Subject: Cat6 jack for our panels and wall plates

We supply installers of office networks. We need an unshielded Cat6 keystone jack that ends one four-pair cable and takes ordinary RJ45 patch cords. We expect to buy 1,000,000 a year. It is a cheap, high-volume item, so cost counts at every step.

It clips in from behind. Our openings are 14.6 to 14.8 mm wide and 19.3 to 19.5 mm high, for the usual 14.5 x 16 mm keystone face, with the catching edges 7.9 to 8.2 mm behind that face. Jacks stand side by side at 18 mm centres. Please stay within 25 mm in height and 37 mm from front to back. One finger must free the jack with less than 15 N, without moving its neighbours.

The cable arrives from straight behind. Installers use their own 110 or LSA punch-down tools, which strike with up to 90 N. Wires are 22 to 26 AWG, 0.8 to 1.6 mm over the insulation. The wiring code must be in view while the wires are laid. A 40 N tug on the rear must not pull the jack apart or out of the panel.

The socket follows IEC 60603-7. It must last 750 matings, and a cord should go in with less than 20 N. Near-end crosstalk loss must be at least 54 dB at 100 MHz and 46 dB at 250 MHz. The jack also carries power over Ethernet, up to 90 W at 57 V over all four pairs.

It works indoors from -10 to +60 °C, and its moulded plastics must be rated V-0.

---

**Finding room for eight wires**

The panel fixes the front of this jack and the plug fixes its inside. I am free behind the panel, within 18 mm of width, 25 mm of height and 37 mm of depth. The loads are a 90 N punch forwards, a 40 N tug backwards, a finger on the latch and 750 plugs under the contacts. I size the punch path for 100 N and the rear joint for 50 N.

Wire slots for a punch-down tool need towers between them. I set the two slots of a pair 2.85 mm apart. Eight in one row would need about 23 mm, more than the 18 mm pitch, so I use two rows of four with a channel between them for the cable. The terminal block is then 20.4 mm high and 16.4 mm wide.

The towers could face up or straight back. Facing up, the 20.4 mm across the two rows would lie along the jack. Behind spring roots that end nearly 20 mm from the front, that makes 40 mm, over the limit. Facing back, the stack is 20 mm to an upright board, 1.6 mm of board and 11.5 mm of block: 33.1 mm. The cable also runs in without a bend.

**Why there is a board**

Stamped strips running from plug to wire would save a circuit board. But pair 3-6 straddles pair 4-5 in the plug, and each pair must end on neighbouring terminals. Conductors have to cross, which one flat stamping cannot do. A two-layer FR4 board crosses them and has room for comb-shaped capacitors that cancel the plug's crosstalk in two stages. It can also be trimmed without touching a mould. I pay for the board.

**Springs under the plug**

Gold contacts want about 1 N each. The springs reach forward from the board, with a knee over each plug blade and a leaf sloping up at 24° to a comb in the front wall. Blades 5.89 to 6.15 mm high lift the knees by 0.64 to 0.9 mm.

At 1.02 mm pitch the leaf can be only 0.5 mm wide. If the whole spring were that wide, 1 N at 10.3 mm from the root would give 10.3 / (0.5 × 0.4² / 6) = 770 MPa, too much for bronze strip. So I put the roots in two staggered rows. Each shank can then be 1.5 mm wide, and the arm widens towards it. I estimate 1.2 to 1.7 N, and the root sees 1.7 × 10.3 / (1.5 × 0.4² / 6) = 440 MPa. Parting the odd and even arms also begins to offset the crosstalk.

The springs are spring-hard phosphor bronze, 0.4 mm thick, gold-plated for wear and bent to 1.6 mm inside radius. Two shapes, four of each, come from progressive dies.

If the solder held them, every mating would bend the joints. A separate carrier in PBT-GF30 grips the barbed shanks instead, and its rails pass the force to the housing's top wall. Glass-filled PBT is stiff and stands the heat of soldering close by.

**Wire contacts at 45 degrees**

Each wire contact is a flat 2.8 mm fork. Set square across the wires, neighbours at 2.85 mm would be 0.05 mm apart. Turned to 45°, their faces are 2.85 × sin 45° - 0.6 = 1.4 mm apart. The turn also closes the slot as the wire sees it: 0.6 × cos 45° - 0.6 × sin 45° = 0. Two opposite corners therefore stand in the way of every gauge and cut to the copper.

The forks are 0.6 mm phosphor bronze, stamped and tinned. Their shoulders stand on the board, and the board's two lugs rest on the housing's rear face. One lug bears on about 9.4 × 1.7 = 16 mm², so 100 N gives 6 MPa.

**Holding the panel and the block**

The housing has a fixed catch below and a sprung latch above. A separate steel spring would be one more piece to make and fit, so I check whether the plastic can do it. The arm is 1.0 mm thick at its root and 10.1 mm long from barb to root. In the lowest opening the barb moves 1.07 mm, which strains the root by 1.5 × 1.0 × 1.07 / 10.1² = 1.6%. PC-ABS takes that, and the arm is moulded in one with the housing. At 2300 MPa stiffness the force at the barb is about 6 N. If a finger pushes on there, the nose stops the arm at a little over 2%. Behind the panel a finger can't reach the barb, so a pad rises 2 mm from the arm and its crest ends 4 mm behind the barb, 6.1 mm from the root. Pressed there, the root sees 3 × 1.0 × 1.07 / (6.1 × (3 × 10.1 - 6.1)) = 2.2% at release, and about 3.3% if the finger pushes on down to the nose. A swell behind the barb stays pressed against the opening's edge even at 19.5 mm, so the jack does not rattle.

The block is polycarbonate, with four hooks that snap behind ledges in the housing. They overlap by 0.45 mm. At 50 N each carries 12.5 N on 1.5 × 0.45 mm, or 19 MPa. I leave 0.2 mm of end play so that they still catch over a board at the thick end of its tolerance.

**Making and assembling a million**

Housing, block and carrier are injection moulded in V-0 grades. The housing's cavity half leaves forwards and its core backwards, with 0.5° of draft; two slides form the catches, the latch's pad and the windows. The block is pulled along its towers, and its pockets run through so that steel can form them. Two more slides reach behind its hooks' barbs. The board is routed in panels. The wiring code is a die-cut PET label, glued between the rows where the installer looks. It is also pad-printed on the block's two sides before assembly, each side showing the two pairs that end there. Strip, board, film and resin are bought in.

Assembly runs as follows. Press the eight forks into the board from behind; their tail corners grip the holes. Put the carrier's pegs through from the front and heat-stake them. Press in the springs and solder all sixteen tails. Push the block over the forks, slide this insert into the housing until the hooks snap, and stick on the label. A chamfer at each comb slot picks up its spring tip on the way in.

**Check against the brief**

The model does not yet have the changes called for below. Its board is drawn without copper, so the two capacitor stages are not in it yet, nor is the printed wiring code.

- Panel fit: met. The nose is 14.3 to 14.5 mm wide, for openings from 14.6 mm, and 16.0 to 16.2 mm high. The catch faces lie 8 mm back, within 7.9 to 8.2 mm, and the barb overlaps the edge by 12.3 - 11.6 = 0.7 mm.
- Size: met. It is 16.4 mm wide at 18 mm centres, 23.3 of 25 mm high and 33.1 of 37 mm deep.
- Finger release under 15 N: not shown, to be tested. Pressed at the barb, the arm needs about 6 N, but a finger behind the panel lands nearer the root. At 4 mm behind the barb an arm 1.06 mm thick at its root would take about 17 N for the same travel. The arm is therefore 1.0 mm thick there: 2300 × 10.4 × 1.0³ × 1.07 / (2 × 6.1² × (3 × 10.1 - 6.1)) = 14 N on the pad, before friction. If samples exceed 15 N, the arm must be thinner. The pad ends at that spot because the force climbs fast if the finger bears nearer the root. The test must also show whether the arm stays bent after a push right down to the nose; if so, it needs a higher stop. Neighbours stay put: met, with 2 × (18 - 6.2) = 23.6 mm between their pads for the finger.
- Socket: drawn to IEC 60603-7. Fit to the standard's gauges and the 750 matings are to be tested. A six-way telephone plug overstrains the two outer springs, at an estimated 620 MPa. This stays open: they must be reshaped, unless the buyer agrees to rule out such plugs.
- Cord under 20 N: to be tested. The contacts take about 8 × 1.7 × tan(24° + 17°) = 12 N with friction of 0.3; the plug's tab adds to that.
- Punching at 90 N: to be tested with both tools, mainly at the outer forks, which stand beyond the lugs' width. The board's bending there must be worked out first.
- Wires: missed for the thickest insulation, to be tested at both ends of the range. I expect 22 AWG to leave a small permanent set in the fork, so 26 AWG must also be tried in used forks. Insulation over about 1.2 mm is a hard squeeze in a 1.1 mm slot. For 1.6 mm the slots must be widened.
- 40 N tug: to be tested at both joints. The pull acts about 0.8 mm outside the middle of each hook's arm and bends it towards release, by an estimated 0.3 to 0.4 mm of its 0.45 mm overlap before friction helps. The panel latch has the same weakness. Its barb sits about 1.3 mm above the arm's middle, so a pull bends it towards release, by roughly 0.6 mm of the 0.87 mm that frees it in a 19.5 mm opening. An arm 1.06 mm thick would bend by 0.5 mm, so the lighter release costs some hold. A catch that slips must be undercut, so that the pull draws it deeper. With no cap, only the slots' ribs and the forks grip the wires; if these pull out, a cap must be added.
- Crosstalk: missed at 250 MHz by estimate, to be tested at both frequencies, and the weakest point. I estimate under 1 dB to spare at best for the critical pairs at 250 MHz. Pairs 1-2 against 4-5 come out about half a decibel short at 250 MHz, and extreme plugs may miss by up to 3 dB. The combs' last fingers must be trimmed on first samples. Trimming can't suit both extremes of plug, so the two capacitor stages must first be worked out anew, and tested with both before release; that costs a new board layout but no mould.
- Power: 90 / 57 / 4 = 0.4 A a contact, or 2 A/mm² in the narrowest full leaf section. Heating is to be tested, up to the 1.5 A for which each contact is rated.
- Wiring code in view: met only while the jack is out of the panel. The label faces the installer, but the cable's pairs cover some of it as they are laid. The code is therefore repeated on the block's two sides, which no wire crosses, at the cost of some print. In the panel the next jack hides them, 18 - 16.4 = 1.6 mm away, so the wires must be laid before the jack is clipped in. The buyer has yet to confirm that this suits the installers.
- V-0 plastics: not shown. All three are specified as V-0, but each grade's listing must cover its thinnest walls, such as the 0.3 to 0.4 mm between the comb's slots. The temperature range is to be tested.
- Volume: every process suits a million a year. Cost: not costed; every part and step must be priced before release.

design.py (build123d, millimetres) builds the pieces and their assembly, and ends with product, the parts list, where each made piece names the folder of its shop programs. Its other words: bodies: what moves as one, the first standing still; joins: how the copies of a body hold; flexible: thin and springy; order: each copy with the way it comes from, and how far; show: about six seconds of the product at work; stands: false if it is held, hung or bolted down; mounted: what a wall, door or bench holds; set: formed after fitting; part_of: the larger machine; limbs: a latch, tab or flap that bends as part of its piece; yearly: how many are made in a year; spec: the ratings, loads, sizes and flows of such a product; tools: tool points with their payload.

FILE: design.py
"""Unshielded Cat6 keystone jack, 180 degrees, with punch-down terminals."""
from math import cos, radians, sin, tan

from build123d import *


# x runs back from the front face, z from the middle of the nose toward the latch.
DRAFT = 0.5
SLOPE = tan(radians(DRAFT))
WALL = 1.1
PLAY = 0.1
EDGE_R, CORNER_R, ROOT_R, RIM_R = 0.3, 0.6, 0.25, 0.2

# Housing: keystone face and catches, for an opening of 14.7 x 19.4
NOSE_W, NOSE_H, NOSE_L = 14.5, 16, 9.8
WIDTH, REAR = 16.4, 20
CATCH_X, CATCH_W, CREST = 8, 12.4, 0.5
CATCH_H, CATCH_RAMP = 1.5, 2.4  # fixed catch under the nose
LATCH_TIP, LATCH_TOP, LATCH_T, LATCH_R, BARB_TOP = 5.4, 11.1, 0.89, 0.8, 12.3
LATCH_SEAT, SWELL_X = 11.6, 11  # the arm swells behind its barb, and stays sprung against an opening of up to 19.5
LATCH_ROOT_R = 0.6
PAD_X, PAD_TOP = 12, 13.1  # a finger behind the panel bears on this pad, and no nearer the root
NECK_X, NECK_W = 14.8, 10.4
EAR_X, BAR_X = 17.5, 18.1
LEDGE_X, LEDGE_T = 16.6, 1  # the block's hooks catch here
FLARE_X, FLARE_Z = 17, 9.5
TONGUE_W = 14
CHEEK_X, CHEEK_H = 16.8, 12.1
CHAMBER_X = NOSE_L + WALL

# Plug cavity: RJ45 jack to IEC 60603-7
PLUG_W, PLUG_H, PLUG_STOP, ROOF = 11.9, 6.8, 8.9, 2.7
TAB_W, TAB_H, LEVER_W, SHOULDER_X = 6.3, 1.5, 4.06, 2.4
PITCH, WAYS = 1.02, 8
PIN_Y = [PITCH * ((WAYS - 1) / 2 - n) for n in range(WAYS)]

# Board
BOARD_W, BOARD_H, BOARD_T, BOARD_R = 13.8, 15.2, 1.6, 0.5
LUG_W, LUG_SPAN = 9.4, 17.6  # between the hooks; they pass the punch-down force to the housing
TAIL_HOLE, PEG_HOLE = 0.85, 1.3
TAIL_Z, TAIL_OUT = (3.5, 1.5), 0.8
TAIL_PLACES = [(y, TAIL_Z[n % 2]) for n, y in enumerate(PIN_Y)]

# Spring contacts: tapered cantilevers whose knees ride on the plug's blades
# Behind the plug the odd and even arms part into two rows, which couples them against the plug's crosstalk
SPRING_T, SPRING_R, LEAF_W, POINT_W, SHANK_W, BARB_W = 0.4, 1.6, 0.5, 0.3, 1.5, 1.65
LEAF_X, LEAF_ANGLE, KNEE_X, KNEE_Z = 1.2, 24, 7.1, 1.15
ARM_ANGLE, HUMP_X = (35, 15), (10, 9.2)
TAPER_X, ROOT_X, PRELOAD = 9.1, 16.5, 1  # blades 5.89 to 6.15 high get 1.2 to 1.7 N, at 450 MPa or less
POINT_L, BARB_X, BARB_L = 0.4, 18.1, 0.6

# Comb in the front wall: the leaves' tips press on its sloping floor and stay in its slots
COMB_X, COMB_TOP, COMB_W, FUNNEL = 1, 6.6, 0.6, 5
SEAT_X, CHANNEL_W, CHANNEL_Z = 1.9, 9, 0.4
COMB_LEAD = 0.4  # a chamfer at each slot's mouth picks up the tip while it is still free

# Carrier
CARRIER_W, CARRIER_X, STOP_X, STANDOFF = PLUG_W - PLAY, 17.4, 19.2, 0.2
RAIL_LOW, RAIL_END, CARRIER_TOP, CARRIER_LOW = 4, 18.6, 4.7, 0.3
SOCKET_W = 1.56  # the barbs bite into it
PEG_Y, PEG_Z, PEG_D, HEAD_D, HEAD_H = 5.4, 2.3, 1.1, 1.7, 0.4
PEG_PLACES = [(PEG_Y, PEG_Z), (-PEG_Y, PEG_Z)]

# Terminal block: slots for a 110 or LSA punch-down tool
BASE_X, BASE_END, BLOCK_H = REAR + BOARD_T, 24.2, 20.4
AXIS_Z = BLOCK_H / 2
ROW_IN, ROW_OUT, TIP_X = 4.3, 8.5, 33.1
TIP_L, TIP_BEVEL, TIP_SLANT, TIP_R = 1.2, 0.45, 0.8, 1
SLOT_Y, SLOT_W, SLOT_X = (5.8, 2.95, -2.95, -5.8), 1.1, 26.7
PINCH_W, PINCH_L = 0.7, 0.6  # ribs on the cable's side grip insulation from 0.8 across
RIB_W, RIB_H, FLUTE_W, FLUTE_D, FLUTE_R = 1.4, 0.3, 1.7, 1, 0.6
HOOK_X, HOOK_Y, HOOK_W = 15, 6.05, 1.5
HOOK_Z, HOOK_T, HOOK_BARB, HOOK_PLAY = 7.8, 1.05, 0.5, 0.05  # arm and barb under the housing's bar
HOOK_END_PLAY = 0.2  # the barbs catch over the thickest board too
TONGUE_Z = HOOK_Z + HOOK_T + HOOK_PLAY  # the housing's bars and tongues clear the hooks
RELIEF_W, RELIEF_H, RELIEF_D, RELIEF_R = 13, 9.9, 1.3, 0.5  # room for soldered tails and staked pegs
LABEL_W, LABEL_H, LABEL_T, LABEL_R = 15, 7.6, 0.1, 0.5

# Insulation displacement contacts, for 22 to 26 AWG
# Seen along the wire, the leaning fork is shut: its corners cut the insulation and notch the copper, and its arms give 0.05 to 0.15
IDC_Z, IDC_W, IDC_T, IDC_TIP, IDC_LEAN = 6.5, 2.8, 0.6, 30.4, 45
FORK_GAP, FORK_MOUTH, FORK_VEE = 0.6, 1.8, 0.9
EYE_X, EYE_D, IDC_R = 24, 0.7, 0.3
IDC_TAIL = 0.7  # its corners grip the board's hole, so that the blade keeps its stand and angle for soldering
POCKET_W, POCKET_T, POCKET_R, LEAD_W, LEAD_L = 3, 0.9, 0.3, 1.6, 0.5
ROOM_Y, ROOM_Z, ROOM_T = 1.45, 1.25, 1  # the arms' tips spring in this; its walls back them under thick wire
IDC_PLACES = [(y, z) for z in (IDC_Z, -IDC_Z) for y in SLOT_Y]

ABOVE, BELOW = (Align.CENTER, Align.MIN), (Align.CENTER, Align.MAX)


def across(x):
    return Plane.YZ.offset(x)


def skin(x):
    """Half the height of the housing at x."""
    return NOSE_H / 2 + SLOPE * x


def flank(x):
    """Half the width of housing and block at x: both are widest where they meet."""
    return WIDTH / 2 - SLOPE * abs(x - REAR)


def symmetric(*points):
    """An outline from its upper half."""
    return [(u, -v) for u, v in points] + list(points[::-1])


def leaf_z(x):
    """The underside of the springs' sloping leaves at x."""
    knee_r, angle = SPRING_R + SPRING_T, radians(LEAF_ANGLE)
    return KNEE_Z + knee_r - knee_r / cos(angle) + (KNEE_X - x) * tan(angle)


def make_housing():
    latch_low, seat_low, catch_low = LATCH_TOP - LATCH_T, RAIL_LOW - 2 * PLAY, -skin(CATCH_X) - CATCH_H
    floor, inside = ROOF - PLUG_H, skin(SEAT_X) - WALL
    with BuildPart() as housing:
        # Nose and body, rising to a bar at the rear
        with BuildSketch(Plane.XZ):
            Polygon((0, -skin(0)), (FLARE_X, -skin(FLARE_X)), (REAR, -FLARE_Z), (REAR, LATCH_TOP), (EAR_X, LATCH_TOP),
                    (EAR_X, skin(EAR_X)), (0, skin(0)), align=None)
        extrude(amount=WIDTH, both=True)
        with BuildSketch():
            Polygon(*symmetric((0, NOSE_W / 2 - SLOPE * NOSE_L), (NOSE_L, NOSE_W / 2), (NOSE_L, flank(NOSE_L)), (REAR, flank(REAR))), align=None)
        extrude(amount=BLOCK_H, both=True, mode=Mode.INTERSECT)
        fillet([e for e in housing.edges() if abs(e.tangent_at().X) > abs(e.tangent_at().Z) + PLAY], CORNER_R)  # lengthwise edges
        fillet(housing.faces().sort_by(Axis.X)[0].edges(), EDGE_R)

        # Latch, with a finger pad, eased corners and a round root
        with BuildSketch(Plane.XZ):
            Polygon((LATCH_TIP, latch_low), (EAR_X, latch_low - SLOPE * (EAR_X - LATCH_TIP)), (EAR_X, LATCH_TOP), (PAD_X + CREST, LATCH_TOP),
                    (PAD_X, PAD_TOP), (SWELL_X, PAD_TOP), (SWELL_X, LATCH_TOP),
                    (CATCH_X, LATCH_SEAT), (CATCH_X, BARB_TOP), (CATCH_X - CREST, BARB_TOP), (LATCH_TIP, latch_low + CREST), align=None)
        extrude(amount=CATCH_W / 2, both=True)
        fillet(housing.edges(Select.LAST).filter_by(Axis.Z).group_by(Axis.X)[0], LATCH_R)
        with BuildSketch(across(LATCH_TIP)), GridLocations(CATCH_W, 0, 2, 1), Locations((0, BARB_TOP)):
            Triangle(a=CREST, b=BARB_TOP - LATCH_SEAT, c=BARB_TOP - LATCH_SEAT, rotation=180, align=ABOVE)
        extrude(amount=CATCH_X - LATCH_TIP, mode=Mode.SUBTRACT)
        with BuildSketch(Plane.XZ) as gap:
            Polygon((NECK_X, skin(NECK_X)), (BAR_X, skin(BAR_X)), (BAR_X, latch_low - SLOPE * (BAR_X - LATCH_TIP)),
                    (NECK_X, latch_low - SLOPE * (NECK_X - LATCH_TIP)), align=None)
            fillet(gap.vertices().group_by(Axis.X)[-1], LATCH_ROOT_R)
        extrude(amount=NECK_W / 2, both=True, mode=Mode.SUBTRACT)

        # Fixed catch and lower bar
        with BuildSketch(Plane.XZ):
            Polygon((CATCH_X - CATCH_RAMP, WALL / 2 - skin(0)), (CATCH_X - CATCH_RAMP, -skin(CATCH_X)), (CATCH_X - CREST, catch_low),
                    (CATCH_X, catch_low), (CATCH_X, WALL / 2 - skin(0)), align=None)
        extrude(amount=CATCH_W / 2, both=True)
        with BuildSketch(across(EAR_X)), Locations((0, -BLOCK_H / 2)):
            Rectangle(TONGUE_W, (BLOCK_H - NOSE_H) / 2 + WALL / 2, align=ABOVE)
        extrude(amount=REAR - EAR_X)

        # Tongues over the board's edges
        with BuildSketch(across(REAR)):
            with Locations((0, -BLOCK_H / 2)):
                Rectangle(TONGUE_W, BLOCK_H / 2 + LATCH_TOP, align=ABOVE)
            Rectangle(TONGUE_W, 2 * TONGUE_Z, mode=Mode.SUBTRACT)
        extrude(amount=BOARD_T - PLAY)

        # Plug cavity and the slot for the plug's tab, with a lead-in
        with BuildSketch(across(PLUG_STOP)), Locations((0, ROOF)):
            Rectangle(PLUG_W, PLUG_H, align=BELOW)
        extrude(amount=-PLUG_STOP, taper=-DRAFT, mode=Mode.SUBTRACT)
        with BuildSketch(across(0)), Locations((0, floor)):
            Rectangle(TAB_W, TAB_H, align=BELOW)
            Rectangle(LEVER_W, inside + floor, align=BELOW)
        extrude(amount=SHOULDER_X, mode=Mode.SUBTRACT)
        chamfer(housing.faces().sort_by(Axis.X)[0].inner_wires()[0].edges(), EDGE_R)

        # Cored from behind: carrier's seat, corner pockets, room behind the shoulders, chamber
        with BuildSketch(across(SEAT_X)):
            with Locations((0, inside)):
                Rectangle(PLUG_W, inside - seat_low, align=BELOW)
                Rectangle(CHANNEL_W, inside - CHANNEL_Z, align=BELOW)
            with Locations((0, -inside)):
                Rectangle(PLUG_W, inside + floor - WALL, align=ABOVE)
            Rectangle(TAB_W + 2 * (WALL + PLAY), 2 * NOSE_H, align=BELOW, mode=Mode.SUBTRACT)
        extrude(amount=CHAMBER_X - SEAT_X, taper=-DRAFT, mode=Mode.SUBTRACT)
        with BuildSketch(across(SHOULDER_X)), Locations((0, WALL - skin(SHOULDER_X))):
            Rectangle(TAB_W, skin(SHOULDER_X) + CHANNEL_Z - 2 * WALL, align=ABOVE)
        extrude(amount=CHAMBER_X - SHOULDER_X, taper=-DRAFT, mode=Mode.SUBTRACT)
        with BuildSketch(across(CHAMBER_X)):
            Rectangle(2 * (flank(CHAMBER_X) - WALL), 2 * (skin(CHAMBER_X) - WALL))
        extrude(amount=REAR - CHAMBER_X, taper=-DRAFT, mode=Mode.SUBTRACT)

        # Funnelled slots guide the springs' tips; their floor leads them in and holds the preload
        lead_x = SEAT_X - COMB_LEAD
        mouth_z = leaf_z(lead_x) - COMB_LEAD
        with BuildSketch(across(COMB_X)), Locations([(y, COMB_TOP) for y in PIN_Y]):
            Rectangle(COMB_W, COMB_TOP - mouth_z, align=BELOW)
        extrude(amount=SEAT_X - COMB_X, taper=-FUNNEL, mode=Mode.SUBTRACT)
        with BuildSketch(Plane.XZ):
            Polygon((COMB_X, ROOF + PLAY), (SEAT_X, ROOF + PLAY), (SEAT_X, mouth_z), (lead_x, leaf_z(lead_x)), (COMB_X, leaf_z(COMB_X)), align=None)
        extrude(amount=CHANNEL_W / 2, both=True)

        # Windows, ways and ledges for the block's hooks, notches for its cheeks
        window_w = (TONGUE_W - NECK_W) / 2
        with BuildSketch(across(NECK_X)), GridLocations(NECK_W + window_w, 0, 2, 1):
            Rectangle(window_w, 2 * BARB_TOP)
        extrude(amount=EAR_X - NECK_X, mode=Mode.SUBTRACT)
        with BuildSketch(across(EAR_X)), GridLocations(NECK_W + window_w, 0, 2, 1), Locations((0, LATCH_TOP)):
            Rectangle(window_w, LATCH_TOP - TONGUE_Z - LEDGE_T, align=BELOW)
        extrude(amount=BAR_X - EAR_X, mode=Mode.SUBTRACT)
        with BuildSketch(across(EAR_X)), GridLocations(NECK_W + window_w, 0, 2, 1):
            Rectangle(window_w, 2 * TONGUE_Z)
        extrude(amount=REAR - EAR_X, mode=Mode.SUBTRACT)
        with BuildSketch(across(LEDGE_X)), GridLocations(2 * HOOK_Y, 2 * TONGUE_Z + LEDGE_T, 2, 2):
            Rectangle(HOOK_W, LEDGE_T)
        extrude(amount=EAR_X - LEDGE_X)
        with BuildSketch(across(CHEEK_X - PLAY)):
            Rectangle(2 * WIDTH, CHEEK_H + 2 * PLAY)
        extrude(amount=REAR - CHEEK_X + PLAY, taper=-DRAFT, mode=Mode.SUBTRACT)
    return housing.part


def make_block():
    bevel_x, lean = TIP_X - TIP_L, SLOPE * (TIP_X - BASE_END)
    hook_top, barb_x = HOOK_Z + HOOK_T, LEDGE_X - HOOK_END_PLAY
    with BuildPart() as block:
        # Base and cheeks, two rows of round-tipped towers
        with BuildSketch(Plane.XZ) as side:
            Polygon(*symmetric((CHEEK_X, CHEEK_H / 2), (REAR, CHEEK_H / 2 + SLOPE * (REAR - CHEEK_X)), (REAR, BLOCK_H / 2), (BASE_END, BLOCK_H / 2)), align=None)
            Polygon((BASE_END, ROW_IN), (bevel_x, ROW_IN + lean), (TIP_X, ROW_IN + TIP_BEVEL), (TIP_X, ROW_OUT - TIP_SLANT),
                    (bevel_x, ROW_OUT - lean), (BASE_END, ROW_OUT), align=None)
            mirror(about=Plane.XZ)
            fillet(side.vertices().filter_by_position(Axis.X, BASE_END - PLAY, BASE_END + PLAY), ROOT_R)
            fillet(side.vertices().group_by(Axis.X)[-1], TIP_R)
        extrude(amount=WIDTH, both=True)
        with BuildSketch():
            Polygon(*symmetric((CHEEK_X, flank(CHEEK_X)), (REAR, flank(REAR)), (bevel_x, flank(bevel_x)), (TIP_X, flank(TIP_X) - TIP_BEVEL)), align=None)
            Polygon(*symmetric((CHEEK_X, flank(REAR) - WALL + SLOPE * (BASE_X - CHEEK_X)), (BASE_X, flank(REAR) - WALL)), align=None, mode=Mode.SUBTRACT)
        extrude(amount=BLOCK_H, both=True, mode=Mode.INTERSECT)
        fillet([e for e in block.edges() if e.center().X > REAR + PLAY and abs(e.center().Y) > WIDTH / 2 - TIP_BEVEL], RIM_R)  # rims of the side faces

        # Wire slots, narrowed by the ribs that pinch the insulation; their mouths point the tower that parts each pair
        for width, low, high in ((PINCH_W, 0, ROW_IN + PINCH_L), (SLOT_W, ROW_IN + PINCH_L, BLOCK_H)):
            with BuildSketch(Plane.XY.offset(low), Plane.XY.offset(-high)), Locations([(0, y) for y in SLOT_Y]):
                Polygon(*symmetric((SLOT_X, width / 2 - SLOPE * (bevel_x - SLOT_X)), (bevel_x, width / 2), (TIP_X, SLOT_W / 2 + TIP_BEVEL)), align=None)
            extrude(amount=high - low, mode=Mode.SUBTRACT)

        # Flute in each middle tower; anvils under the slots and the flute
        with BuildSketch(across(SLOT_X)), GridLocations(0, 2 * ROW_OUT, 1, 2):
            RectangleRounded(FLUTE_W, 2 * FLUTE_D, FLUTE_R)
        extrude(amount=TIP_X - SLOT_X, taper=-DRAFT, mode=Mode.SUBTRACT)
        with BuildSketch(across(BASE_END)), GridLocations(0, 2 * ROW_OUT, 1, 2):
            Rectangle(FLUTE_W, 2 * RIB_H)
            with Locations([(y, 0) for y in SLOT_Y]):
                Rectangle(RIB_W, 2 * RIB_H)
        extrude(amount=SLOT_X - BASE_END)

        # Funnelled pockets lead the contacts in, and widen round their arms; room for the tails
        with BuildSketch(across(SLOT_X)), Locations(IDC_PLACES):
            RectangleRounded(POCKET_W, POCKET_T, POCKET_R, rotation=IDC_LEAN)
        extrude(amount=BASE_X - SLOT_X, taper=-DRAFT, mode=Mode.SUBTRACT)
        with BuildSketch(across(BASE_X)), Locations(IDC_PLACES):
            SlotOverall(POCKET_W, LEAD_W, rotation=IDC_LEAN)
        extrude(amount=LEAD_L, taper=IDC_LEAN, mode=Mode.SUBTRACT)
        offset = ROOM_T / 2 / cos(radians(IDC_LEAN))
        with BuildSketch(across(SLOT_X)), Locations(IDC_PLACES), PolarLocations(0, 2):
            Polygon((0, -offset), (ROOM_Y, ROOM_Y - offset), (2 * ROOM_Y - offset - ROOM_Z, ROOM_Z), (0, ROOM_Z), align=None)
        extrude(amount=TIP_X - SLOT_X, taper=-DRAFT, mode=Mode.SUBTRACT)
        with BuildSketch(across(BASE_X)):
            RectangleRounded(RELIEF_W, RELIEF_H, RELIEF_R)
        extrude(amount=RELIEF_D, mode=Mode.SUBTRACT)

        # Four hooks snap into the housing's windows
        for y in (HOOK_Y, -HOOK_Y):
            with BuildSketch(Plane.XZ.offset(y)):
                Polygon((HOOK_X, HOOK_Z), (BASE_X, HOOK_Z - SLOPE * (BASE_X - HOOK_X)), (BASE_X, hook_top), (barb_x, hook_top),
                        (barb_x, hook_top + HOOK_BARB), (barb_x - CREST, hook_top + HOOK_BARB), (HOOK_X, HOOK_Z + CREST), align=None)
                mirror(about=Plane.XZ)
            extrude(amount=HOOK_W / 2, both=True)
        fillet([e for e in block.edges().filter_by(Axis.Y) if abs(e.center().X - BASE_X) + abs(abs(e.center().Z) - hook_top) < PLAY], ROOT_R)  # their roots
    return block.part


def make_carrier(staked=True):
    front = SEAT_X + 2 * PLAY
    with BuildPart() as carrier:
        # Two braced rails slide into the housing and pass the springs' force to its top wall
        with BuildSketch(across(front)), Locations((0, skin(front) - WALL)):
            Rectangle(CARRIER_W, NOSE_H, align=BELOW)
        extrude(amount=REAR - front, taper=-DRAFT)
        with BuildSketch(Plane.XZ):
            Polygon((front, RAIL_LOW + PLAY), (CHAMBER_X, RAIL_LOW), (CARRIER_X, CARRIER_LOW), (REAR, CARRIER_LOW), (REAR, CARRIER_TOP),
                    (RAIL_END, CARRIER_TOP), (RAIL_END, NOSE_H), (front, NOSE_H), align=None)
        extrude(amount=WIDTH, both=True, mode=Mode.INTERSECT)
        with BuildSketch(across(REAR)):
            Rectangle(CHANNEL_W, NOSE_H)
        extrude(amount=-REAR, taper=-DRAFT, mode=Mode.SUBTRACT)

        # The bar between them stands clear of the board, and has a socket for each spring's shank, with a stop for its shoulders
        with BuildSketch(across(CARRIER_X)), Locations((0, CARRIER_LOW)):
            Rectangle(CARRIER_W, CARRIER_TOP - CARRIER_LOW, align=ABOVE)
        extrude(amount=REAR - STANDOFF - CARRIER_X)
        for width, end in ((SOCKET_W, STOP_X), (LEAF_W + 2 * PLAY, REAR)):
            with BuildSketch(across(CARRIER_X)), Locations(TAIL_PLACES):
                Rectangle(width, SPRING_T)
            extrude(amount=end - CARRIER_X, mode=Mode.SUBTRACT)

        # Heat staking swells the two pegs in the board's holes and heads them
        moulded_l = (PEG_HOLE ** 2 * BOARD_T + HEAD_D ** 2 * HEAD_H) / PEG_D ** 2
        for x, diameter, length in [(REAR, PEG_HOLE, BOARD_T), (BASE_X, HEAD_D, HEAD_H)] if staked else [(REAR, PEG_D, moulded_l)]:
            with BuildSketch(across(x)), Locations(PEG_PLACES):
                Circle(diameter / 2)
            extrude(amount=length)
    return carrier.part


def spring_corners(row):
    """The middle line of shank, arm, knee and leaf; row 0 holds the odd contacts."""
    leaf, arm = radians(LEAF_ANGLE), radians(ARM_ANGLE[row])
    reach = (SPRING_R + SPRING_T / 2) / cos((leaf + arm) / 2)
    x, z = KNEE_X + reach * sin((arm - leaf) / 2), KNEE_Z + SPRING_T + SPRING_R - reach * cos((arm - leaf) / 2)
    return [(BASE_X + TAIL_OUT, TAIL_Z[row]), (ROOT_X, TAIL_Z[row]), (HUMP_X[row], z + (HUMP_X[row] - x) * tan(arm)), (x, z),
            (LEAF_X + SPRING_T / 2 * sin(leaf), leaf_z(LEAF_X) + SPRING_T / 2 * cos(leaf))]


def spring_edge():
    """Half the spring's width along x: pointed tip, leaf, tapered arm, barbed shank and tail."""
    widths = [(LEAF_X, POINT_W), (LEAF_X + POINT_L, LEAF_W), (TAPER_X, LEAF_W), (ROOT_X, SHANK_W), (BARB_X, SHANK_W), (BARB_X, BARB_W),
              (BARB_X + BARB_L, SHANK_W), (STOP_X, SHANK_W), (STOP_X, LEAF_W), (BASE_X + TAIL_OUT - POINT_L, LEAF_W), (BASE_X + TAIL_OUT, POINT_W)]
    return [(x, width / 2) for x, width in widths]

def make_spring(row):
    with BuildPart() as spring:
        with BuildLine(Plane.XZ) as path:
            FilletPolyline(spring_corners(row), radius=SPRING_R + SPRING_T / 2)
        with BuildSketch(across(BASE_X + TAIL_OUT)), Locations((0, TAIL_Z[row])):
            Rectangle(2 * PITCH, SPRING_T)
        sweep(path=path.wire())
        with BuildSketch():
            Polygon(*symmetric(*spring_edge()), align=None)
        extrude(amount=NOSE_H, mode=Mode.INTERSECT)
    return spring.part


def make_odd_spring():
    return make_spring(0)


def make_even_spring():
    return make_spring(1)


def fork_edge():
    """Half the fork's slot along x: it narrows from the eye to where the wire lies, and opens in a vee."""
    return [(EYE_X, EYE_D / 2), (SLOT_X, FORK_GAP / 2), (IDC_TIP - FORK_VEE, FORK_GAP / 2), (IDC_TIP, FORK_MOUTH / 2)]


def make_idc():
    with BuildPart() as idc:
        with BuildSketch() as blade:
            Polygon(*symmetric((REAR - TAIL_OUT, IDC_TAIL / 2), (BASE_X, IDC_TAIL / 2), (BASE_X, IDC_W / 2), (IDC_TIP, IDC_W / 2)), align=None)
            fillet([v for v in blade.vertices() if abs(v.Y) > IDC_TAIL or v.X < REAR], IDC_R)
            Polygon(*symmetric(*fork_edge()), align=None, mode=Mode.SUBTRACT)
            with Locations((EYE_X, 0)):
                Circle(EYE_D / 2, mode=Mode.SUBTRACT)
        extrude(amount=IDC_T / 2, both=True)
    return idc.part

def make_board():
    with BuildPart() as board:
        with BuildSketch() as outline:
            Rectangle(BOARD_W, BOARD_H)
            Rectangle(LUG_W, LUG_SPAN)
            fillet(outline.vertices(), BOARD_R)
            for places, hole in ((TAIL_PLACES + IDC_PLACES, TAIL_HOLE), (PEG_PLACES, PEG_HOLE)):
                with Locations(places):
                    Circle(hole / 2, mode=Mode.SUBTRACT)
        extrude(amount=BOARD_T)
    return board.part


def make_label():
    with BuildPart() as label:
        with BuildSketch():
            RectangleRounded(LABEL_W, LABEL_H, LABEL_R)
        extrude(amount=LABEL_T)
    return label.part


if __name__ == "__main__":
    axis = Pos(0, 0, AXIS_Z)
    odd_spring, even_spring, idc = make_odd_spring(), make_even_spring(), make_idc()
    assembly = Compound(children=[
        axis * make_housing(),  # Housing-1
        axis * make_block(),  # Terminal block-1
        axis * make_carrier(),  # Carrier-1
        axis * Location(across(REAR)) * make_board(),  # Board-1
        *[axis * Pos(0, y, 0) * odd_spring for y in PIN_Y[::2]],  # Odd spring contact
        *[axis * Pos(0, y, 0) * even_spring for y in PIN_Y[1::2]],  # Even spring contact
        *[axis * Pos(0, y, z) * Rot(IDC_LEAN, 0, 0) * idc for y, z in IDC_PLACES],  # IDC contact
        axis * Location(across(BASE_END)) * make_label(),  # Label-1
    ])

SPRINGS = [f"{('Odd', 'Even')[n % 2]} spring contact-{n // 2 + 1}" for n in range(WAYS)]
IDCS = [f"IDC contact-{n + 1}" for n in range(WAYS)]
LEAVES = [f"leaf {n + 1}" for n in range(WAYS)]
LATCH_SWING, LEAF_SWING = 9, 5

product = {
    "name": "Cat6 UTP keystone jack, 180 degrees",
    "yearly": 1000000,
    "pieces": {
        "Housing": {"folder": "housing", "material": "PC-ABS V0", "finish": "black plastic"},
        "Terminal block": {"folder": "block", "material": "PC V0", "finish": "#ecede2 plastic"},
        "Carrier": {"folder": "carrier", "material": "PBT-GF30 V0", "finish": "black plastic", "set": True},
        "Board": {"folder": "board", "material": "FR4", "finish": "green plastic"},
        "Odd spring contact": {"folder": "odd_spring", "material": "phosphor bronze", "finish": "gold", "flexible": True},
        "Even spring contact": {"folder": "even_spring", "material": "phosphor bronze", "finish": "gold", "flexible": True},
        "IDC contact": {"folder": "idc", "material": "phosphor bronze", "finish": "#a5a06a tin"},
        "Label": {"folder": "label", "material": "PET", "finish": "#a8702c plastic"},
    },
    "bodies": {"jack": ["Housing-1"]},
    "joins": [
        *[[contact, "Board-1", "solder"] for contact in SPRINGS + IDCS],
        *[[spring, "Carrier-1", "press"] for spring in SPRINGS],
        ["Carrier-1", "Board-1", "stake"],
        ["Terminal block-1", "Housing-1", "snap"],
        ["Label-1", "Terminal block-1", "glue"],
    ],
    # A finger presses the latch down to the nose to free the jack; a plug presses the eight leaves aside
    "limbs": [
        {"name": "latch", "of": "Housing-1", "box": [[0, -TONGUE_W / 2, TONGUE_Z + LEDGE_T + PLAY / 2], [EAR_X - PLAY, TONGUE_W / 2, BARB_TOP + 1]],
         "at": [EAR_X, 0, AXIS_Z + LATCH_TOP - LATCH_T / 2], "axis": [0, -1, 0], "range": [0, LATCH_SWING]},
        *[{"name": leaf, "of": spring, "box": [[0, -PITCH, 0], [CARRIER_X - PLAY, PITCH, COMB_TOP]], "at": [CARRIER_X, y, AXIS_Z + z],
           "axis": [0, 1, 0], "range": [0, LEAF_SWING]} for leaf, spring, (y, z) in zip(LEAVES, SPRINGS, TAIL_PLACES)],
    ],
    "order": [
        {"put": ["Housing-1"]},
        {"group": "insert", "steps": [
            {"put": ["Board-1"]},
            {"put": IDCS, "from": [1, 0, 0], "travel": 6},
            {"put": ["Carrier-1"], "from": [-1, 0, 0], "travel": 6},
            {"put": SPRINGS, "from": [-1, 0, 0], "travel": 24},
            {"put": ["Terminal block-1"], "from": [1, 0, 0], "travel": 18},
        ]},
        {"put": ["@insert"], "from": [1, 0, 0], "travel": 24},
        {"put": ["Label-1"], "from": [1, 0, 0], "travel": 12},
    ],
    "show": [
        {"move": {"latch": LATCH_SWING}, "seconds": 1.5},
        {"move": {"latch": 0}, "seconds": 0.5},
        {"move": {leaf: LEAF_SWING for leaf in LEAVES}, "seconds": 1.5},
        {"move": {leaf: 0 for leaf in LEAVES}, "seconds": 1},
        {"move": {"latch": LATCH_SWING}, "seconds": 1},
        {"move": {"latch": 0}, "seconds": 0.5},
    ],
    "stands": False,
    "mounted": ["Housing-1"],
    "part_of": "patch panel",
    "spec": {
        "mates": [["Housing-1", "keystone jack"], ["Housing-1", "RJ45 jack"]],
        # Punching the wires down anew takes a tool. The jack tilts off its fixed catch before this pull
        "swap": {"pull": [1, 0, 0], "grip": "Terminal block-1", "release": "latch", "tools": True},
        "amps": {contact: 1.5 for contact in (*SPRINGS[:2], IDCS[0])},
        "loads": [{"on": "Terminal block-1", "newtons": 50, "way": [1, 0, 0]},  # pull on the block
                  {"on": IDCS[0], "newtons": 100, "way": [-1, 0, 0]}],  # punching a wire down
        "volts": 57,
        "grams": 6,
    },
}
